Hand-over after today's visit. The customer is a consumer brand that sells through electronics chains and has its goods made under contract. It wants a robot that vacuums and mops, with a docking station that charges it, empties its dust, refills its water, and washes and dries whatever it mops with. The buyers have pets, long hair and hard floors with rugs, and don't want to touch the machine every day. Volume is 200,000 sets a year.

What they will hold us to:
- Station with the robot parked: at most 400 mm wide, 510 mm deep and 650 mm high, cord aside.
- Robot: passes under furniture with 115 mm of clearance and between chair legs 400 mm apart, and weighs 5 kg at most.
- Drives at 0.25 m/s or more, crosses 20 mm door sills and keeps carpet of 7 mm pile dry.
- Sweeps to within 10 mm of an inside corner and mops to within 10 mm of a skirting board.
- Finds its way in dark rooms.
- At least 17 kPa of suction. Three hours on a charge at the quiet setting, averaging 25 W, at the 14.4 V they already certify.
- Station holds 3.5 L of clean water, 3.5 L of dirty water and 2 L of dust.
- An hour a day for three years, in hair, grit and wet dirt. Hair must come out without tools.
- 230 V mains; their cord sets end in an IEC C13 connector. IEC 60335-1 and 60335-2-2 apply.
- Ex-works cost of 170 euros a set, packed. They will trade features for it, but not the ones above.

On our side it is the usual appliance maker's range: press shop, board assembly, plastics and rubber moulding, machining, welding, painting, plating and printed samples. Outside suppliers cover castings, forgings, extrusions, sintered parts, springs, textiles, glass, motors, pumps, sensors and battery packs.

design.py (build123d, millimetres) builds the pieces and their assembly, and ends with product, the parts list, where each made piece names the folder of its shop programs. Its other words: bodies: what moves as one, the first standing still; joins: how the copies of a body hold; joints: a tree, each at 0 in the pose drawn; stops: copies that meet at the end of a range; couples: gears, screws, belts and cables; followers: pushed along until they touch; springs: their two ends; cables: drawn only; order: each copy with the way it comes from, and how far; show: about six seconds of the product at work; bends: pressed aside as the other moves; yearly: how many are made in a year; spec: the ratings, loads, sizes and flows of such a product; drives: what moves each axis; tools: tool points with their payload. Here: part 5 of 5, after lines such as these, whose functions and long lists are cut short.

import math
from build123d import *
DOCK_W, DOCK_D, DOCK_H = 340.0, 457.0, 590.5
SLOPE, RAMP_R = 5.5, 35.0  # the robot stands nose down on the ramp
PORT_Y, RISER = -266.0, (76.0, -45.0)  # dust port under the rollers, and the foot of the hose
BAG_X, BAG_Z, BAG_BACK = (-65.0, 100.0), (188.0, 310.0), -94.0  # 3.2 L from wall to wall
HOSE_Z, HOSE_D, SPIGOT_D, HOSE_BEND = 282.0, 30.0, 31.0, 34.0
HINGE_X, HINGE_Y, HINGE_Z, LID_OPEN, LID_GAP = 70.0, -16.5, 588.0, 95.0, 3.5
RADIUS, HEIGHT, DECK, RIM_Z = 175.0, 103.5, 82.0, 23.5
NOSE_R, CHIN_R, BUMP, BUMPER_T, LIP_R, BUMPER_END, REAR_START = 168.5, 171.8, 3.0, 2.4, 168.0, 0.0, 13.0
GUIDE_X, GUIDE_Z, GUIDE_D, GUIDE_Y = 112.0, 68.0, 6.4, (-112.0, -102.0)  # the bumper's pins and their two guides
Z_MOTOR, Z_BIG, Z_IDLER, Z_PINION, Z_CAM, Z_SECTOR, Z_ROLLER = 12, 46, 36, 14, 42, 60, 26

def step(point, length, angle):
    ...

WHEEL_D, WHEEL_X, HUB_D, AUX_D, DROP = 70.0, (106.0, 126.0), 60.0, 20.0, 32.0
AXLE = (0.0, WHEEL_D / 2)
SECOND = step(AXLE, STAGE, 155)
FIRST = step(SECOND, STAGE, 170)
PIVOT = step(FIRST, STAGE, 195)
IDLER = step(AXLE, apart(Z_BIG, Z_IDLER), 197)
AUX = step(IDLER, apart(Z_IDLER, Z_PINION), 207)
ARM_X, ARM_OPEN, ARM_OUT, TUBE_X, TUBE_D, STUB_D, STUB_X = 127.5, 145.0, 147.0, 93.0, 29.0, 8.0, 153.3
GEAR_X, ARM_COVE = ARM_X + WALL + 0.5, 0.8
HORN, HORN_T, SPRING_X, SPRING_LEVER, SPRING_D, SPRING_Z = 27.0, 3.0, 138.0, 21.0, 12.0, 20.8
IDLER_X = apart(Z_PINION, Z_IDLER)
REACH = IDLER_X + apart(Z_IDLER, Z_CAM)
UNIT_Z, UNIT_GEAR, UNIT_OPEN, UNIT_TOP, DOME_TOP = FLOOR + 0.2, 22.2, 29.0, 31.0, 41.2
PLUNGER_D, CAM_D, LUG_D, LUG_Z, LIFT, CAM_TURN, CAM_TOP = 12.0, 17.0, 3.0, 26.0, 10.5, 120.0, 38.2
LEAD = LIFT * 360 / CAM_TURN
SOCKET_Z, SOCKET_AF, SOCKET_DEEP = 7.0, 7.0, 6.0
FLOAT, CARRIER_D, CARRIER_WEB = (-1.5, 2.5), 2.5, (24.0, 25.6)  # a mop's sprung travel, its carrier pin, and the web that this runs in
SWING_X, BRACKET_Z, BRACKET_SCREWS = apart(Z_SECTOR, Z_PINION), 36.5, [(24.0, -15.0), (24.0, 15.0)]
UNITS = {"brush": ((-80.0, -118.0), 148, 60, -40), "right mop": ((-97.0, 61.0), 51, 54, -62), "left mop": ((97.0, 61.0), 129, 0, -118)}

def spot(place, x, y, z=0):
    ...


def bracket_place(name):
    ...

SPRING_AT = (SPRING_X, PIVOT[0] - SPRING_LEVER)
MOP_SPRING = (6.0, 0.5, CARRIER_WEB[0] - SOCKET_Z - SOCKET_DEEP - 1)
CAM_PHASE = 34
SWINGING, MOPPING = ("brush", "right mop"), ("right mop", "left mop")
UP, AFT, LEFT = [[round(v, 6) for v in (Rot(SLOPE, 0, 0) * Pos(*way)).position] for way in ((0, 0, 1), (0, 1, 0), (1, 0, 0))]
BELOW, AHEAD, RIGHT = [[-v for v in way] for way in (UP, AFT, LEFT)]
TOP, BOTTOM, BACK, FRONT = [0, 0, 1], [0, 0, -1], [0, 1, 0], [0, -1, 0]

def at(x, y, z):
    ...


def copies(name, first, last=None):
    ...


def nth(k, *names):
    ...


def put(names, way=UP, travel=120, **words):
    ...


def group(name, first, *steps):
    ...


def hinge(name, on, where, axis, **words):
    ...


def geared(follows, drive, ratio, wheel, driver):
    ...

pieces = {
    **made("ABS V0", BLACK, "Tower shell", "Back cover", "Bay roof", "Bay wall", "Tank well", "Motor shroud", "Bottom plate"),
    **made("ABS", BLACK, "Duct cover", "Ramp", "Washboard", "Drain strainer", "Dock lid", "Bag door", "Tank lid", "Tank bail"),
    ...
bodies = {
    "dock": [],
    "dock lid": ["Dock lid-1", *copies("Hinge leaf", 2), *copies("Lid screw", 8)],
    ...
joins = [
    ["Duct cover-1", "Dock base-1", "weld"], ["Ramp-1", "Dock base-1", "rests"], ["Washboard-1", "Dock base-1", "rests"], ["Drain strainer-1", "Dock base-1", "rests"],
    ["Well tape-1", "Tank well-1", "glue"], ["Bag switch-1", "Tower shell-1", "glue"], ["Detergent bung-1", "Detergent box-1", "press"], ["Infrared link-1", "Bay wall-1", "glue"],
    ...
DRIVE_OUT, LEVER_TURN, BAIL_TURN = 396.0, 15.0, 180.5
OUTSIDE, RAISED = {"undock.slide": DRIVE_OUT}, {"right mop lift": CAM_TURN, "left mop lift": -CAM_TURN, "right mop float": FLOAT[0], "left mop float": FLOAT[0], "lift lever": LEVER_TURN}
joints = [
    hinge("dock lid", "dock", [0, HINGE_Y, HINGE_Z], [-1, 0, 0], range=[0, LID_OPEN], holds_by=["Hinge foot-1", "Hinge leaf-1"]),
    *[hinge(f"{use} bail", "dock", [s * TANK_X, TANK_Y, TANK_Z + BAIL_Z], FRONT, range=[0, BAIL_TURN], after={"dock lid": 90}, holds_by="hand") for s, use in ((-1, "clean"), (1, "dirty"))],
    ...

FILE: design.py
couples = [
    geared("front lay gear", "front roller", -Z_ROLLER / Z_MOTOR, "Lay gear-1", "Roller gear-1"),
    geared("roller rotor", "front lay gear", -Z_BIG / Z_MOTOR, "Roller pinion-1", "Lay gear-1"),
    geared("rear lay gear", "front lay gear", -1, "Lay gear-2", "Lay gear-1"),
    geared("rear roller", "rear lay gear", -Z_MOTOR / Z_ROLLER, "Roller gear-2", "Lay gear-2"),
]
drives = [
    {"joint": "front roller", "by": ["Roller motor-1", "Roller rotor-1"], "rated": 0.07, "peak": 0.2, "speed": 7200},
    {"joint": "lift lever", "by": ["Lift motor-1", "Lift shaft-1"], "rated": 0.15, "peak": 0.3, "speed": 30},
    {"joint": "lidar", "by": ["Lidar base-1", "Lidar head-1"], "rated": 0.002, "peak": 0.006, "speed": 1980},
    {"joint": "fan", "by": ["Fan-1", "Fan impeller-1"], "rated": 0.008, "peak": 0.016, "speed": 420000},
]
stops = [
    {"joint": "dock lid", "at": 0, "between": ["Dock lid-1", "Tower shell-1"]}, {"joint": "dock lid", "at": LID_OPEN, "between": ["Hinge leaf-1", "Hinge foot-1"]},
    {"joint": "lift lever", "at": 0, "between": ["Lift lever-1", "Chassis-1"]},
    *[{"joint": f"{use} bail", "at": end, "between": [f"Tank bail-{k}", on]} for k, use in ((1, "clean"), (2, "dirty")) for end, on in ((0, f"Tank lid-{k}"), (BAIL_TURN, "Tank well-1"))],
    {"joint": "bumper", "at": 0, "between": ["Keeper washer-3", "Top shell-1"]}, {"joint": "bumper", "at": BUMP, "between": ["Bumper-1", "Top shell-1"]},
]
springs = [{"copy": f"Bumper spring-{k}", "from": ["robot", at(s * GUIDE_X, GUIDE_Y[0] - 1.1, GUIDE_Z)], "to": ["bumper", at(s * GUIDE_X, GUIDE_Y[0] - 13, GUIDE_Z)]} for k, s in ((1, -1), (2, 1))]
modules = []

for k, s, side in ((1, 1, "left"), (2, -1, "right")):
    arm, cover, cap = (f"{side.title()} {part}-1" for part in ("arm", "arm cover", "pivot cap"))
    pins, bushes, out, inward = copies("Arm pin", 3 * k - 2, 3 * k), copies("Axle bush", 2 * k - 1, 2 * k), [s, 0, 0], [-s, 0, 0]
    arm_screws, motor_screws = copies("Arm screw", 3 * k - 2, 3 * k), copies("Wheel motor screw", 2 * k - 1, 2 * k)
    bodies[f"{side} arm"] = [arm, cover, f"Wheel motor-{k}", *pins, *bushes, *arm_screws, *motor_screws]
    joints.append(hinge(f"{side} arm", "robot", at(s * ARM_X, *PIVOT), RIGHT, range=[0, DROP], after=OUTSIDE, lifted=True, holds_by="load"))
    for name, where, parts in (("wheel", AXLE, ("Wheel axle", "Wheel gear", "Wheel hub", "Tyre")), ("second gear", SECOND, ("Second gear",)), ("first gear", FIRST, ("First gear",)), ("rotor", PIVOT, ("Wheel rotor", "Wheel pinion")), ("aux idler", IDLER, ("Aux idler",)), ("aux wheel", AUX, ("Aux axle", "Aux pinion", "Aux wheel", "Aux ring"))):
        bodies[f"{side} {name}"] = nth(k, *parts)
        joints.append(hinge(f"{side} {name}", f"{side} arm", at(s * GEAR_X, *where), LEFT))
    for follows, drive, ratio, wheel, driver in (("second gear", "wheel", Z_BIG / Z_MOTOR, "Second gear", "Wheel gear"), ("first gear", "second gear", Z_BIG / Z_MOTOR, "First gear", "Second gear"), ("rotor", "first gear", Z_BIG / Z_MOTOR, "Wheel pinion", "First gear"), ("aux idler", "wheel", Z_BIG / Z_IDLER, "Aux idler", "Wheel gear"), ("aux wheel", "aux idler", Z_IDLER / Z_PINION, "Aux pinion", "Aux idler")):
        couples.append(geared(f"{side} {follows}", f"{side} {drive}", -ratio, *nth(k, wheel, driver)))
    drives.append({"joint": f"{side} wheel", "by": nth(k, "Wheel motor", "Wheel rotor"), "rated": 0.35, "peak": 0.9, "speed": 480})
    stops += [{"joint": f"{side} arm", "at": 0, "between": [arm, "Chassis-1"]}, {"joint": f"{side} arm", "at": DROP, "between": [arm, cap]}]
    springs.append({"copy": f"Wheel spring-{k}", "from": ["robot", at(s * SPRING_AT[0], SPRING_AT[1], SPRING_Z)], "to": [f"{side} arm", at(s * SPRING_AT[0], SPRING_AT[1], PIVOT[1] - HORN_T / 2)]})
    joins += [[*nth(k, a, b), "press"] for a, b in (("Wheel pinion", "Wheel rotor"), ("Wheel gear", "Wheel axle"), ("Aux wheel", "Aux axle"), ("Aux ring", "Aux axle"))]
    joins += [[*nth(k, a, b), "overmould"] for a, b in (("Wheel hub", "Wheel axle"), ("Tyre", "Wheel hub"), ("Aux pinion", "Aux axle"))]
    joins += [[bushes[0], arm, "press"], [bushes[1], cover, "press"]]
    modules += [
        group(f"{side} wheel", f"Wheel axle-{k}", put(f"Wheel hub-{k}", inward, 30), put(f"Tyre-{k}", inward, 30)),
        group(f"{side} aux axle", f"Aux axle-{k}", put(f"Aux pinion-{k}", inward, 30)),
        group(f"{side} cover", cover, put(bushes[1], inward, 20)),
        group(f"{side} wheel module", arm, put(bushes[0], out, 30), put(nth(k, "Wheel motor", "Wheel rotor"), inward, 60), put(motor_screws, out, 30), put(pins, out, 30),
              put(f"@{side} wheel", inward, 60), put(f"Wheel gear-{k}", out, 30), put(f"@{side} aux axle", out, 50), *[put(f"{name}-{k}", out, 30) for name in ("Aux idler", "Second gear", "First gear", "Wheel pinion")],
              put(f"@{side} cover", out, 30), put(arm_screws, out, 30), put(f"Aux wheel-{k}", inward, 60), put(f"Aux ring-{k}", inward, 40)),
    ]

for k, (name, (axis, angle, travel, _)) in enumerate(UNITS.items(), 1):
    carrier, spin, lift, hand = f"{name} swing" if travel else "robot", f"{name} spin", f"{name} lift", 1 if travel else -1
    gear, cap = nth(k, "Cam gear", "Cam cap") if travel else nth(1, "Left cam gear", "Left cam cap")
    case_screws, motor_screws, spindle = copies("Case screw", 2 * k - 1, 2 * k), copies("Spindle motor screw", 2 * k - 1, 2 * k), step(axis, REACH, angle)
    motor = nth(k, "Spindle motor", "Spindle motor shaft")
    bodies[carrier] = [*bodies.get(carrier, []), *nth(k, "Spindle case", "Spindle lid", "Spindle motor", "Idler pin", "Lip seal"), *case_screws, *motor_screws]
    bodies.update({spin: [gear, cap], f"{name} idler": [f"Spindle idler-{k}"], f"{name} pinion": nth(k, "Spindle motor shaft", "Spindle pinion")})
    plunger = f"Mop plunger-{k - 1}" if name in MOPPING else "Brush plunger-1"
    bodies[lift] = [plunger, *([f"Mop spring-{k - 1}"] if name in MOPPING else ["Side brush-1"])]
    if travel:
        bodies[f"{name} swing pinion"] = nth(k, "Swing shaft", "Tolerance ring", "Swing pinion")
        joints += [hinge(carrier, "robot", at(*axis, UNIT_TOP), UP, range=[0, travel], **({"after": {**OUTSIDE, "undock.turn": SLOPE}} if name in MOPPING else {})), hinge(f"{name} swing pinion", "robot", at(*spot(bracket_place(name), SWING_X, 0, BRACKET_Z + 5)), UP)]
        couples.append(geared(f"{name} swing pinion", carrier, -Z_SECTOR / Z_PINION, *nth(k, "Swing pinion", "Spindle lid")))
        drives.append({"joint": carrier, "by": nth(k, "Swing motor", "Swing shaft"), "rated": 0.3, "peak": 0.38, "speed": 60})  # at its peak the tolerance ring slips, and the arm gives way
        joins += [[*nth(k, "Tolerance ring", part), "press"] for part in ("Swing shaft", "Swing pinion")]
    joints += [hinge(spin, carrier, at(*spindle, UNIT_GEAR), UP), hinge(f"{name} idler", carrier, at(*step(axis, IDLER_X, angle), UNIT_GEAR + 3), UP), hinge(f"{name} pinion", carrier, at(*axis, UNIT_TOP + 4), UP)]
    # run backward, the gear screws the plunger up, while the lip seal drags on it
    joints.append({"name": lift, "type": "screw", "on": spin, "moves": lift, "at": at(*spindle, LUG_Z), "axis": UP, "pitch": hand * LEAD, "range": sorted((0, hand * CAM_TURN)), "holds_by": [f"Lip seal-{k}", plunger]})
    stops += [{"joint": lift, "at": end, "between": [plunger, cap]} for end in (0, hand * CAM_TURN)]
    couples += [geared(f"{name} idler", spin, -Z_CAM / Z_IDLER, f"Spindle idler-{k}", gear), geared(f"{name} pinion", f"{name} idler", -Z_IDLER / Z_PINION, *nth(k, "Spindle pinion", "Spindle idler"))]
    drives.append({"joint": spin, "by": motor, "rated": 0.25, "peak": 0.5, "speed": 1080})
    joins += [[cap, gear, "weld"], [*nth(k, "Spindle pinion", "Spindle motor shaft"), "glue"], [*nth(k, "Lip seal", "Spindle case"), "press"]]
    if name in MOPPING:
        disc_copy, pad_copy, fastener, pin, clip, spring, lower = nth(k - 1, "Mop disc", "Mop pad", "Pad fastener", "Carrier pin", "Carrier clip", "Mop spring", "Disc magnet")
        floating = f"{name} float"  # the spring and the disc's weight press the pad on the floor with 4 N
        bodies[floating] = [disc_copy, pad_copy, fastener, pin, clip, lower]
        joints.append({"name": floating, "type": "slide", "on": lift, "moves": floating, "at": at(*spindle, SOCKET_Z + 3), "axis": UP, "range": list(FLOAT), "after": {lift: hand * CAM_TURN / 2}, "holds_by": "load"})
        stops += [{"joint": floating, "at": end, "between": [copy, plunger]} for end, copy in zip(FLOAT, (clip, disc_copy))]
        springs.append({"copy": spring, "from": [lift, at(*spindle, CARRIER_WEB[0])], "to": [floating, at(*spindle, CARRIER_WEB[0] - MOP_SPRING[2])]})
        modules.append(group(f"{name} plunger", plunger, put(spring, BELOW, 30), put(pin, BELOW, 30), put(clip, [round(v, 6) for v in (Rot(SLOPE, 0, 0) * Pos(*step((0, 0), 1, angle + CAM_PHASE - 90))).position], 10)))
        joins += [[clip, pin, "snap"], [lower, disc_copy, "glue"], [pin, lower, "magnet"], [fastener, disc_copy, "glue"], [pad_copy, fastener, "sew"]]
        modules.append(group(f"{name} disc", disc_copy, put(lower, UP, 20), put(fastener, BELOW, 20), put(pad_copy, BELOW, 20)))
    modules += [
        group(f"{name} cam", gear, put(f"@{name} plunger" if name in MOPPING else plunger, UP, 40), put(cap, UP, 30)),
        group(f"{name} motor", f"Spindle lid-{k}", put(motor, UP, 40), put(motor_screws, BELOW, 20), put(f"Spindle pinion-{k}", BELOW, 20)),
        group(f"{name} unit", f"Spindle case-{k}", put(f"Lip seal-{k}", BELOW, 20), put(f"Idler pin-{k}", UP, 20), put(f"@{name} cam", UP, 50), put(f"Spindle idler-{k}", UP, 30), put(f"@{name} motor", UP, 40), put(case_screws, UP, 60)),
    ]
    if travel:
        modules.append(group(f"{name} bracket", f"Swing bracket-{k}", put(nth(k, "Swing motor", "Swing shaft"), UP, 30), put(copies("Swing motor screw", 2 * k - 1, 2 * k), BELOW, 20), put(f"Tolerance ring-{k}", BELOW, 20), put(f"Swing pinion-{k}", BELOW, 20)))

modules += [
    group("front roller", "Roller core-1", put("Bristle roller-1", RIGHT, 180)),
    group("rear roller", "Roller core-2", put("Vane roller-1", RIGHT, 180)),
    *[group(f"roller spindle {k}", f"Roller spindle-{k}", put(nth(2 * k - 1, "Bearing outer ring", "Bearing inner ring"), LEFT, 45)) for k in (1, 2)],
    group("rollers", "Roller holder-1", *[put(f"@roller spindle {k}", RIGHT, 50) for k in (1, 2)], *[put(nth(2 * k, "Bearing outer ring", "Bearing inner ring"), LEFT, 40) for k in (1, 2)],
          put(copies("Felt seal", 2), RIGHT, 140), put(copies("Roller gear", 2), LEFT, 30), put(copies("Holder pin", 2), UP, 20), put("@front roller", RIGHT, 170), put("@rear roller", RIGHT, 170)),
    group("roller drive", "Roller gearbox-1", put(["Roller motor-1", "Roller rotor-1"], RIGHT, 40), put(copies("Roller motor screw", 2), LEFT, 30), put(copies("Lay pin", 2), LEFT, 30)),
    group("roller module", "Roller housing-1", put("@roller drive", LEFT, 60), put(copies("Gearbox screw", 2), LEFT, 30), *[put(c, LEFT, 30) for c in ("Lay gear-1", "Lay gear-2", "Roller pinion-1", "Gearbox cover-1")],
          put(copies("Gearbox screw", 3, 4), LEFT, 30), put("Throat bellows-1", UP, 40)),
    group("caster wheel", "Caster wheel-1", put("Caster pin-1", LEFT, 40)),
    group("caster", "Caster fork-1", put("Caster stem-1", UP, 20), put("@caster wheel", BELOW, 40)),
    group("fan unit", "Fan boot-1", put(["Fan-1", "Fan impeller-1"], AFT, 30), put("Fan mount-1", AFT, 20)),
    group("cistern", "Water tank-1", put("Water tank lid-1", UP, 50), put(copies("Tank elbow", 3), UP, 20)),
    group("camera", "Camera-1", put("Lamp-1", AHEAD, 20), put("Camera window-1", AHEAD, 20)),
    group("turret", "Turret cage-1", put("Turret cap-1", UP, 20)),
    group("bumper", "Bumper-1", put("Bezel-1", AFT, 200), put(copies("Bumper spring", 2), AFT, 160)),
    group("top", "Top shell-1", put(copies("Lid magnet", 4), UP, 20), put("@turret", UP, 20), put(["Lidar base-1", "Lidar head-1"], BELOW, 60), put(copies("Lidar screw", 4), BELOW, 40),
          put("@camera", BELOW, 40), put(copies("Camera screw", 2), BELOW, 60), put("@bumper", AHEAD, 200), put(copies("Keeper washer", 3, 4), AFT, 20), put(copies("Keeper screw", 3, 4), AFT, 20),
          put([*copies("Bump switch", 2), *copies("Wheel drop switch", 2)], BELOW, 70), put(copies("Switch screw", 8), BELOW, 70)),
    group("bin lid", "Bin lid-1", put("Bin seal-1", BELOW, 20)),
    group("filter", "Filter-1", put("Filter gasket-1", AFT, 20)),
    group("bin", "Dust bin-1", put(copies("Purge valve", 2), UP, 70), put("Pickup duct-1", UP, 70), put("Throat flap-1", UP, 40), put("@filter", UP, 70), put("@bin lid", UP, 20)),
    group("rear lid", "Rear lid-1", put(copies("Lid magnet", 5, 8), BELOW, 20)),
    group("robot", "Chassis-1",
          put([*copies("Drop sensor", 4), "Carpet sensor-1", "Speaker-1", "Wall sensor-1", *copies("Home switch", 2), "Mop pump-1", "Battery socket-1"]), put(copies("Sensor screw", 20)),
          {"put": copies("Robot contact", 2), "path": [[5 * v for v in AHEAD], [60 * v for v in UP]]}, put(copies("Contact screw", 2)),
          {"put": [*copies("Infrared receiver", 2), "Infrared emitter-1"], "path": [[8 * v for v in AHEAD], [40 * v for v in UP]]}, put("Refill valve-1", AFT, 30), put(copies("Battery cushion", 2), BELOW, 60),
          put("@caster", BELOW, 50), put("Caster ring-1"),
          put(["Lift motor-1", "Lift shaft-1"], BELOW, 60), put(copies("Lift motor screw", 2)), put("@roller module"), put(copies("Keeper washer", 2)), put(copies("Keeper screw", 2)), put("Lift lever-1"),
          *[put(f"@{name} unit") for name in UNITS], *[put(f"@{name} bracket") for name in SWINGING], put("Swing bracket-3"), put(copies("Bracket screw", 6)),
          put(copies("Wheel spring", 2)), put("@left wheel module"), put("@right wheel module"), put(["Left pivot cap-1", "Right pivot cap-1"]), put(copies("Cap screw", 6)),
          put("@fan unit"), put("@cistern"), put(copies("Tank screw", 2)), put("Main board-1"), put(copies("Board screw", 5)),
          put("@top"), put(copies("Shell screw", 8)), put("Key strip-1"), put("Front panel-1"), put("@bin"), put("@rear lid"),
          put("Battery-1", BELOW, 60), put("Bottom plate-1", BELOW, 30), put(copies("Cover screw", 4), BELOW, 30),
          put("@rollers", BELOW, 40), put("Brush guard-1", BELOW, 40), put("Side brush-1", BELOW, 30), *[put(f"@{name} disc", BELOW, 30) for name in MOPPING]),
    group("base", "Dock base-1", put("Duct cover-1", BOTTOM, 20), put([*copies("Hose elbow", 2), "Drain elbow-1", "Basin switch-1"], BOTTOM, 30), put("Drain strainer-1", TOP, 40), put("Mouth gasket-1", UP, 40)),
    group("bay wall", "Bay wall-1", put(["Beacon-1", "Infrared link-1", "Refill nozzle-1", *copies("Dock contact", 2)], BACK, 40), put(copies("Leaf screw", 2), BACK, 30)),
    group("shell", "Tower shell-1", put("Light guide-1", BACK, 220), put("Status LED-1", BACK, 220), put(copies("Band magnet", 4), FRONT, 80), put("Detergent socket-1", FRONT, 130), put("Bag switch-1", BACK, 60)),
    group("suction motor", "Suction motor-1", put("Motor mount-1", FRONT, 20), put("Motor mount-2", BACK, 20)),
    group("back cover", "Back cover-1", put(["Mains inlet-1", "Mains switch-1"], BACK, 40)),
    group("dock lid", "Dock lid-1", *[put(nth(k, "Hinge foot", "Hinge leaf"), BOTTOM, 30) for k in (1, 2)], put(copies("Lid screw", 8), BOTTOM, 30)),
    group("band", "Front band-1", put(copies("Band magnet", 5, 8), BACK, 50)),
    group("bag door", "Bag door-1", put("Door seal-1", BACK, 30)),
    group("detergent lid", "Detergent lid-1", put("Detergent valve-1", FRONT, 20), put("Vent patch-1", BACK, 20)),
    group("detergent", "Detergent box-1", put("@detergent lid", BACK, 20), put("Detergent bung-1", FRONT, 20)),
    *[group(f"tank lid {k}", f"Tank lid-{k}", put(f"Tank seal-{k}", BOTTOM, 30)) for k in (1, 2)],
    *[group(f"{use} tank", f"{use.title()} tank-1", put(pipes, TOP, 280), *[put(c, TOP, 260) for c in (f"Float-{k}", *more)], put(f"@tank lid {k}", TOP, 40), put(f"Tank bail-{k}", TOP, 30), put(f"Bail pin-{2 * k - 1}", FRONT, 20), put(f"Bail pin-{2 * k}", BACK, 20))
      for k, use, pipes, more in ((1, "clean", ["Tank valve-1", "Standpipe-1"], ["Vent patch-2", "Scale inhibitor-1"]), (2, "dirty", copies("Standpipe", 2, 3), ["Float valve-1", "Duckbill valve-1"]))],
]

order = [
    *modules,
    {"put": ["@base"]}, put(nth(1, "Dryer", "Water heater", "Water pump", "Colour sensor"), TOP, 140), put(copies("Unit screw", 8), TOP, 140),
    put("@bay wall", TOP, 140), put("Bay roof-1", TOP, 40), put(copies("Roof screw", 4), TOP, 180),
    put(nth(1, "Mains module", "Air pump", "Detergent pump", "Dock board"), TOP, 180), put([*copies("Unit screw", 9, 14), *copies("Dock board screw", 4)], TOP, 180), put("Dust hose-1", TOP, 300),
    put("Tank well-1", TOP, 40), put(copies("Sealing washer", 4), TOP, 260), put(copies("Well screw", 4), TOP, 260), put("Well tape-1", TOP, 20), put(copies("Tank socket", 3), TOP, 270), put(copies("Level switch", 2), BACK, 60),
    put("@shell", FRONT, 280), put(copies("Front screw", 4), FRONT, 80), put("@suction motor", BACK, 120), put("Motor shroud-1", BACK, 120),
    put("@clean tank", TOP, 280), put("@dirty tank", TOP, 280), put("@dock lid", TOP, 40), put(copies("Foot screw", 4), BOTTOM, 40), put("@back cover", BACK, 100), put(copies("Back screw", 8), BACK, 30),
    put(["Dust bag-1"], FRONT, 240), put("@bag door", FRONT, 80), put("@detergent", FRONT, 180), put("@band", FRONT, 120),
    {"put": ["Washboard-1"], "path": [[0, 0, 12], [0, -300, 0]]}, {"put": ["Ramp-1"], "path": [[0, 0, 12], [0, -40, 0]]}, {"put": ["@robot"], "path": [[15 * a + 4 * u for a, u in zip(AHEAD, UP)], [385 * a for a in AHEAD]]},
]

LEAD_WIRES, POWER, MAINS, HOSE = "black rubber", "#b5281e plastic", "#7a4a2a plastic", "#dfe6e8 plastic"


def cable(d, finish, body, *way):
    """A lead or hose through points in the frame of the dock or of the robot; its last point lies on that body."""
    points = [Vector(p if body == "dock" else at(*p)) for p in way]
    chords = [(b - a).normalized() for a, b in zip(points, points[1:])]
    headings = [(a + b).normalized() for a, b in zip(chords[:1] + chords, chords + chords[-1:])]
    carriers = ["dock" if body == "dock" else "robot"] * (len(way) - 1) + [body]
    return {"d": d, "finish": finish, "through": [[on, [round(v, 2) for v in p], [round(v, 3) for v in h]] for on, p, h in zip(carriers, points, headings)]}


# Rails of the robot
#   14.4 V, 10 A fuse: the battery, by its socket's lead, through the main switch (SiSS27DN), which the middle key or the dock turns on and the controller turns off.
#   It is charged from the two contacts by a BQ24650 on the main board, at 2 A to 16.8 V, while the pack's thermistor allows.
#   5 V, 2 A: AP63205 on the main board; amplifier and, through a switch of their own, lidar and camera with lasers and lamp.
#   3.3 V, 0.6 A: AP2112 on the main board; controller, inertial sensor, Hall encoders and sensors.
# Loads of the robot, each on the lead that is named for it below
#   A DRV8871 bridge for each brushed motor, limited to 0.8 A for the wheels, 2.4 A for the rollers, and 0.25 A for the swings and the lift. Shorted windings brake them.
#   Their Hall encoders share the motors' leads and go to the controller's inputs; each swing has a home switch, and the lift homes on its stop.
#   Brush and mops: brushless, 14.4 V, own drivers, with speed, direction and tacho lines.
#   Fan: 14.4 V, 5 A, own driver, with speed and tacho lines. Mop pump: AO3400 switch. Speaker: PAM8302. Lidar and camera: serial ports.
#   Drop sensors: analogue inputs. Wall and carpet sensors, bump and wheel drop switches, infrared receivers: digital inputs. The infrared emitter calls the dock's services.
#   There is no stop button: any key, a drop sensor or a hanging wheel makes the controller put all bridges to sleep.
# Rails of the dock
#   230 V: inlet, switch, mains module with its 8 A fuse; its two relays feed the suction motor (2.6 A) and the water heater (3.5 A), never together.
#   20 V, 6 A: mains module to the dock board; CSD17307 for the dryer (2 A), FDS9435 for the contacts (2 A), AO3400 for the three pumps, the valve, the relays and the LEDs.
#   3.3 V, 2 A: AP63203 on the dock board; controller, beacon, infrared link, status light, colour sensor (I2C), level switches of the tanks and the basin, bag switch (inputs).
cables = [
    cable(3.6, HOSE, "robot", (50, 151.2, 68), (47, 129, 66.5), (52.5, 121, 68.5), (59.5, 119, 70.5), (71.1, 123.8, 73)),  # refill valve to tank
    cable(3.6, HOSE, "robot", (115.6, 83.6, 73), (111, 69, 73), (115, 56, 66), (127.4, 50, 58)),  # tank to mop pump
    cable(4, HOSE, "robot", (93.3, 103.7, 73), (54, 93, 70), (58, 124, 25.5)),  # overflow, onto the left pad
    cable(4, HOSE, "robot", (126.5, 63, 46), (105, 80, 56), (56, 113, 54), (48, 118, 25.5)),  # mop pump to left pad
    cable(4, HOSE, "robot", (126.5, 63, 53), (110, 78, 59), (81, 103, 62), (40, 135, 63), (-9, 144, 64), (-50, 132, 47), (-56, 128, 25.5)),  # mop pump to right pad
    cable(3, POWER, "robot", (-39.5, -97, 68), (-42, -86, 65), (-44, -79, 59.5)),  # battery
    cable(3, POWER, "robot", (73, -71, 68), (72, -49, 69), (72, -16, 70), (71, 34, 70), (59, 76, 70), (36, 107, 67), (21.6, 115, 61.5)),  # fan
    cable(2.4, LEAD_WIRES, "left arm", (83, -93, 70.5), (83.5, -86.5, 72.5), (83.5, -75.5, 71), (78.5, -62.5, 55.5), (82, -59, 47), (89.5, -58, 41.9)),  # left wheel motor and encoder
    cable(2.4, LEAD_WIRES, "right arm", (-14, -100, 70.5), (-25, -96, 76), (-72, -62, 51), (-89.5, -58, 41.9)),  # right wheel motor and encoder
    cable(2.4, LEAD_WIRES, "roller lift", (50, -74.5, 70.5), (41, -63, 69), (28, -61, 50), (-7, -46, 40), (30.4, -32, 48.2)),  # roller motor and encoder
    cable(2.4, LEAD_WIRES, "brush swing", (-40, -141.5, 68.5), (-43.5, -140.5, 70.5), (-54.5, -137.5, 73), (-63.5, -130, 76), (-72.5, -121, 76.5), (-80, -118, 76.4)),  # brush motor, with its driver
    cable(2.4, LEAD_WIRES, "right mop swing", (-0.5, -100, 68.5), (-10, -93.5, 74), (-28, -83.5, 64), (-55, -66.5, 64), (-55.5, -30, 68.5), (-65, 6, 65.5), (-87, 29, 64.5), (-96.5, 44, 75.5), (-97, 61, 76.4)),  # right mop motor, with its driver
    cable(2.4, LEAD_WIRES, "robot", (48.5, -92, 68.5), (49, -85, 73), (53, -16, 74), (74, 29, 75), (91, 50.4, 68)),  # left mop motor, with its driver
    cable(2.4, LEAD_WIRES, "robot", (-28.5, -141.5, 68.5), (-45, -140, 76), (-60.2, -134.6, 68)),  # brush swing motor and encoder
    cable(2.4, LEAD_WIRES, "robot", (10, -100, 68.5), (0, -99, 75), (-56, -78, 68), (-65, -21, 71), (-81, 30, 74), (-84.8, 38.1, 68)),  # right mop swing motor and encoder
    cable(2.4, LEAD_WIRES, "robot", (25, -100, 68.5), (29, -95.5, 71), (34, -89, 71.5), (36.5, -76.5, 68), (32.5, -63.5, 56), (14, -61.5, 50.5), (-3, -57.5, 57), (-11.5, -56.5, 53), (-14, -57, 37), (-15.5, -56.5, 32)),  # roller lift motor and encoder
    cable(2.4, LEAD_WIRES, "robot", (36, -100, 68.5), (37, -92, 74), (44, -46, 73), (70, -7, 68), (127, 21, 66), (137, 35, 39), (136.5, 45.2, 33)),  # mop pump
    cable(2.4, LEAD_WIRES, "robot", (48, -104, 68.5), (50, -91, 74), (76, -43, 73), (32.5, -58, 67)),  # lidar, with a loop to reach the hatch
    cable(2.4, LEAD_WIRES, "robot", (60, -104, 68.5), (80, -126, 76), (38, -149.5, 67)),  # camera, lasers and lamp, with a loop to reach the hatch
    cable(2.4, LEAD_WIRES, "robot", (68, -141.5, 68.5), (81, -126, 76), (113, -101, 31.5)),  # speaker
    cable(1.8, POWER, "robot", (84.7, -103, 71), (83, -96, 75), (63, -63, 73), (58, -24, 72), (55, 27, 71), (47, 78, 73), (38, 127, 74), (16, 145, 67), (-22, 149, 53), (-28, 158.5, 48.2)),  # right charging contact

    cable(1.8, POWER, "robot", (87.3, -103, 71), (87, -97, 75), (79, -59, 72), (78, -17, 67), (66, 28, 63), (48, 73, 67), (37, 115, 63), (36, 141, 54), (28, 158.5, 48.2)),  # left charging contact
    cable(2.4, LEAD_WIRES, "robot", (24.5, -141.5, 68.5), (28, -123, 76), (39, -96, 72), (40, -53, 72), (49, -5, 69), (51, 53, 69), (41, 102, 71), (29, 140, 70), (2, 150, 70), (-12, 166.9, 68)),  # right infrared receiver
    cable(2.4, LEAD_WIRES, "robot", (27, -141.5, 68.5), (29, -135, 73), (40, -96, 75), (46, -58, 72), (49, -9, 65), (49, 46, 63), (45, 97, 65), (35, 132, 67), (6, 157, 67), (0, 167.6, 68)),  # infrared emitter
    cable(2.4, LEAD_WIRES, "robot", (29.5, -141.5, 68.5), (32, -132, 75), (43, -96, 74), (50, -60, 73), (56, -13, 66), (50, 41, 59), (54, 91, 61), (44, 126, 66), (23, 149, 68), (12, 166.9, 68)),  # left infrared receiver
    cable(2.4, LEAD_WIRES, "robot", (-2.2, -141.5, 68.5), (-11, -142, 74), (-47, -145, 68), (-45, -144, 45), (-38, -143, 29.5)),  # right front drop sensor
    cable(2.4, LEAD_WIRES, "robot", (0, -141.5, 68.5), (-4, -136, 73), (-33, -99, 75), (-70, -67, 74), (-115, -39, 74), (-146, -4, 68), (-156, 25, 51), (-154.5, 36, 29.5)),  # right rear drop sensor
    cable(2.4, LEAD_WIRES, "robot", (2.2, -141.5, 68.5), (-6, -126, 76), (-31, -97, 69), (-69, -66, 71), (-113, -46, 72), (-149, -31, 70), (-157, -27.5, 57.5)),  # wall sensor
    cable(2.4, LEAD_WIRES, "robot", (45.8, -141.5, 68.5), (60, -141, 76), (77, -148, 64), (38, -143, 29.5)),  # left front drop sensor
    cable(2.4, LEAD_WIRES, "robot", (48, -141.5, 68.5), (77, -145, 74), (76, -141, 44), (66, -136, 31.5)),  # carpet sensor
    cable(2.4, LEAD_WIRES, "robot", (50.2, -141.5, 68.5), (54, -134, 74), (82, -98, 73), (96, -65, 72), (119, -27, 72), (149, 2, 65), (156, 26, 48), (154.5, 36, 29.5)),  # left rear drop sensor
    cable(2.4, LEAD_WIRES, "robot", (69.5, -104, 68.5), (59, -104, 76), (36, -105, 71), (8, -104, 73), (-25, -100, 76), (-62, -101, 75), (-82, -74, 73), (-104, -79, 76), (-112, -84, 69)),  # right bump switch
    cable(2.4, LEAD_WIRES, "robot", (71.5, -104, 68.5), (68.5, -98, 73.5), (59, -81.5, 75.5), (41, -59.5, 61.5), (21, -48.5, 52.5), (-12, -34.5, 50), (-42, -15.5, 52), (-68.5, 5, 56.5), (-96.5, 25.5, 62.5), (-124.5, 30, 68.5), (-136, 22.5, 71), (-140.5, 14, 72)),  # right wheel drop switch
    cable(2.4, LEAD_WIRES, "robot", (73.5, -104, 68.5), (92, -111, 73.5), (104.5, -116, 61), (109.5, -92.5, 41.5), (107.5, -71, 56.5), (120.5, -40, 63.5), (130.5, -20.5, 67.5), (128, 9.5, 58), (130.5, 15.5, 60), (135, 17.5, 65.5), (140.5, 14, 72)),  # left wheel drop switch
    cable(2.4, LEAD_WIRES, "robot", (75.5, -104, 68.5), (81, -93.5, 73.5), (87, -76.5, 67.5), (104, -47, 75), (115.5, -74, 74.5), (112, -84, 69)),  # left bump switch, with a loop to reach the hatch
    cable(2.4, LEAD_WIRES, "robot", (-24.5, -141.5, 68.5), (-38, -128, 76), (-82, -78, 45), (-84.2, -85, 27)),  # the brush's home switch
    cable(2.4, LEAD_WIRES, "robot", (14, -100, 68.5), (4, -97, 75), (-33, -87, 66), (-56, -56, 61), (-59, -4, 63), (-53, 41, 62), (-52, 69, 47), (-54, 77.8, 29.5)),  # the mop's home switch
    cable(9, HOSE, "dock", (0, -188, 5.6), (0, -160, 5.6), (9, -90.5, 5.6), (6, -51, 7), (13, -27, 21), (26, -21, 47), (42, -36, 65.5), (65.5, -65.5, 65.5), (79, -74, 63)),  # drain to colour sensor
    cable(9, HOSE, "dock", (88, -74, 74), (89, -74.5, 78), (105, -85.5, 140), (110, -88.5, 168.5), (111.5, -88.5, 207), (108, -83.5, 269), (103.5, -78.5, 308), (101, -76, 326.5)),  # colour sensor to dirty tank
    cable(8, HOSE, "dock", (130, -72, 318), (127, -71, 286), (118, -73, 239), (87, -84, 165), (36, -32, 126), (41, -31, 88), (62, -74.4, 66)),  # the well's drain, into the basin
    cable(7, HOSE, "dock", (128, -121, 222), (123.5, -111.5, 216), (120, -103, 206.5), (118, -89.5, 167.5), (111, -68.5, 128), (105, -67.5, 95), (104, -78, 79.5), (104, -96, 70)),  # the air pump's exhaust, into the basin
    cable(7, HOSE, "dock", (53, -76, 326.5), (69, -79.5, 308), (109.5, -90.5, 297), (127, -102, 280), (134, -128, 250), (136, -134, 235)),  # dirty tank to air pump
    cable(6, HOSE, "dock", (-53, -76, 326.5), (-47, -76, 317.5), (-41, -76, 313), (-31.5, -76.5, 310.5), (-3.5, -80.5, 315), (18.5, -84.5, 309), (41.5, -85.5, 297), (49.5, -87, 286), (60.5, -82.5, 263), (65.5, -72, 231), (66, -72.5, 208.5), (74.5, -82, 186), (92, -81.5, 162.5), (103, -74, 146.5), (115.5, -66, 134), (121, -63, 122), (123, -62.5, 109), (124, -62, 102)),  # clean tank to water pump
    cable(6, HOSE, "dock", (110.7, -51.5, 78), (83, -25, 93), (36, -35, 107), (-25, -39, 111), (-59, -42, 112)),  # water pump to heater
    cable(4, HOSE, "dock", (117, -54, 102), (93, -61, 123), (50, -74.7, 104.5)),  # water pump to refill nozzle
    cable(4.4, HOSE, "dock", (-100, -56, 75), (-89, -77, 61), (-58, -65, 14), (-45, -98, 7)),  # heater to the right jet
    cable(4.4, HOSE, "dock", (-59, -34, 85), (-41, -31, 77), (-22, -21, 33), (11, -39, 9), (40, -81, 6), (45, -98, 7)),  # heater to the left jet
    cable(4, HOSE, "dock", (-98, -144, 204), (-93, -125, 201), (-66, -99, 186), (-24, -90, 179), (30, -88, 181), (75, -81, 189), (99, -70, 196), (118.2, -57.8, 201)),  # detergent to its pump
    cable(4, HOSE, "dock", (128, -60.8, 193), (123.5, -94, 172.5), (121, -69, 134.5), (130, -55, 102)),  # detergent pump to water pump
    cable(2.4, MAINS, "dock", (-89.5, -27.5, 283), (-90, -45, 289), (-90, -45, 303), (-89.5, -22.5, 310)),  # live, from the inlet to the switch
    cable(2.4, MAINS, "dock", (-82.5, -22.5, 310), (-74, -70, 314), (-135, -68, 305), (-130, -48, 259)),  # live, from the switch to the mains module, with a loop for the back cover
    cable(4, MAINS, "dock", (-82.5, -27.5, 283), (-108, -99, 284), (-132, -56, 299), (-115, -45, 259)),  # neutral and earth, from the inlet to the mains module, with a loop for the back cover
    cable(5, MAINS, "dock", (-84, -35, 248), (-64, -35, 249), (-44, -35, 250)),  # suction motor, with earth
    cable(5, MAINS, "dock", (-96, -68, 215), (-98, -92, 205), (-100, -98, 185), (-100, -72, 155), (-97, -48, 136), (-96, -42, 124)),  # water heater, with earth
    cable(3, POWER, "dock", (-140, -107, 186), (-150, -97, 221), (-138, -68, 225)),  # 20 V supply
    cable(2.4, LEAD_WIRES, "dock", (-128.5, -105, 177.4), (-128, -97, 203), (-128, -68, 212)),  # mains relays
    cable(2.6, LEAD_WIRES, "dock", (-116, -105, 180.4), (-117, -89, 230), (-92, -80, 161), (-15, -52, 80)),  # dryer
    cable(2.4, LEAD_WIRES, "dock", (-103, -105, 179.4), (-110, -92, 230), (-80.5, -80.5, 146.5), (-37, -70, 144.5), (10.5, -65, 132), (65, -64, 118), (85.5, -63, 115), (145, -21, 89), (131, -49, 72)),  # water pump and valve
    cable(2.4, LEAD_WIRES, "dock", (-81.5, -117, 179.4), (-72, -117, 186.5), (-57, -119, 185), (22.5, -115.5, 183), (72, -129, 175.5), (91, -133, 181), (120, -134, 205)),  # air pump
    cable(2.4, LEAD_WIRES, "dock", (-81.5, -129, 179.4), (-80, -119, 213), (-60, -100, 183), (3, -90, 182), (45, -79, 201), (71, -68, 220), (119, -53, 232), (126, -50, 211)),  # detergent pump
    cable(1.8, POWER, "dock", (-93.3, -105, 180.4), (-94, -90, 207), (-99, -75, 162), (-81, -78, 155), (-53, -54, 147), (-33, -57, 141), (-28, -66.4, 139)),  # right charging leaf
    cable(1.8, POWER, "dock", (-90.7, -105, 180.4), (-90, -94, 217), (-92, -86, 162), (-31, -65, 146), (21, -53, 140), (28, -66.4, 139)),  # left charging leaf
    cable(2.4, LEAD_WIRES, "dock", (-108, -147.5, 177.4), (-106, -142, 196), (-97, -107, 196), (-92, -88, 160), (-71, -80, 152), (-41, -61, 154), (-9, -53, 148), (0, -69, 146)),  # beacon
    cable(2.4, LEAD_WIRES, "dock", (-117, -147.5, 177.4), (-116, -139, 202), (-110, -98, 181), (-87, -78, 144), (-33, -74, 130), (-8, -62, 113), (0, -69, 104.5)),  # infrared link
    cable(2.4, LEAD_WIRES, "dock", (-94, -147.5, 177.4), (-93, -137.5, 198.5), (-98.5, -105.5, 183), (-91, -78, 151), (-51.5, -69, 144.5), (-10.5, -69.5, 135.5), (36.5, -62.5, 117), (75, -64.5, 76), (84, -64, 65), (88, -67, 60)),  # colour sensor
    cable(2.4, LEAD_WIRES, "dock", (-81.5, -138.5, 177.4), (-79, -122, 194), (-107, -84, 151), (-88, -72, 82), (-54, -74, 16), (-29, -104, 5), (-20, -137.5, 7.5)),  # level switch of the basin
    cable(2.4, LEAD_WIRES, "dock", (-126, -147.5, 177.4), (-127, -146, 199), (-127, -151, 224), (-129, -163, 248), (-131, -183, 280), (-124, -216, 312), (-98, -235, 345), (-70, -235, 390), (-59, -230, 436), (-55, -232, 483), (-43, -230, 514), (-26, -231, 543), (-6, -240, 564), (0, -252, 567.5)),  # status light
    cable(2.4, LEAD_WIRES, "dock", (-140, -147.5, 177.4), (-133, -140, 214), (-111, -104, 266), (-104, -52, 319), (-101, -48, 355)),  # level switch of the clean tank
    cable(2.4, LEAD_WIRES, "dock", (-138, -147.5, 177.4), (-133, -144, 198), (-113, -126, 232), (-84, -97, 264), (-53, -63, 303), (-23, -42, 350), (8, -41, 417), (26, -43, 452), (45, -45, 493), (53, -46, 517)),  # level switch of the dirty tank
    cable(2.4, LEAD_WIRES, "dock", (-136, -147.5, 177.4), (-131, -133, 212), (-59, -115, 177), (0, -81, 186), (31, -74, 193), (76, -86, 215)),  # bag switch
]

AT_WORK = {"front roller": 1800, "brush spin": 900, "right mop spin": 720, "left mop spin": -720, "lidar": 1440, "fan": 3600}
product = {
    "name": "Robot vacuum and mop with wash dock",
    "yearly": 200000,
    "pieces": pieces,
    "bodies": bodies,
    "joins": joins,
    "joints": joints,
    "stops": stops,
    "couples": couples,
    "followers": [{"joint": "roller lift", "between": ["Roller housing-1", "Lift lever-1"], "toward": -1}],
    "springs": springs,
    "bends": [["Throat bellows-1", "Dust bin-1"], ["Throat bellows-1", "Pickup duct-1"], ["Dock contact-1", "Robot contact-1"], ["Dock contact-2", "Robot contact-2"]],
    "cables": cables,
    "drives": drives,
    "tools": [{"on": "Dust bin-1", "at": at(0, 50, 40), "payload_kg": 0.2}],
    "order": order,
    "show": [
        {"move": {**RAISED, "lidar": 360}, "seconds": 0.7},
        {"move": {"undock.slide": DRIVE_OUT, "undock.turn": SLOPE, "left wheel": 648, "right wheel": 648, "caster wheel": 2060, "lidar": 1080}, "seconds": 2},
        {"move": {"right mop lift": 0, "left mop lift": 0, "right mop float": 0, "left mop float": 0, "lift lever": 0}, "seconds": 0.5},
        {"move": {**AT_WORK, "lidar": 2160, "brush swing": UNITS["brush"][2], "right mop swing": UNITS["right mop"][2], "dock lid": 90}, "seconds": 2.5, "steady": True},
        {"move": {"brush swing": 0, "right mop swing": 0, "dock lid": 0}, "seconds": 0.8},
    ],
    # 4.25 kg of robot and 9 kg of dock; volts, watts and hours are the robot's on its battery
    "spec": {
        "size": [2 * RADIUS, DOCK_D, DOCK_H], "grams": 13250, "volts": 14.4, "watts": 25, "run_hours": 3, "hot": {"Water heater-1": 80, "Dryer-1": 55},
        "flows": [{"of": "air", "in": [0, PORT_Y, 10], "out": [RISER[0], BAG_BACK - 5, HOSE_Z], "bore": 10}],  # from the port under the rollers to the bag
    },
}
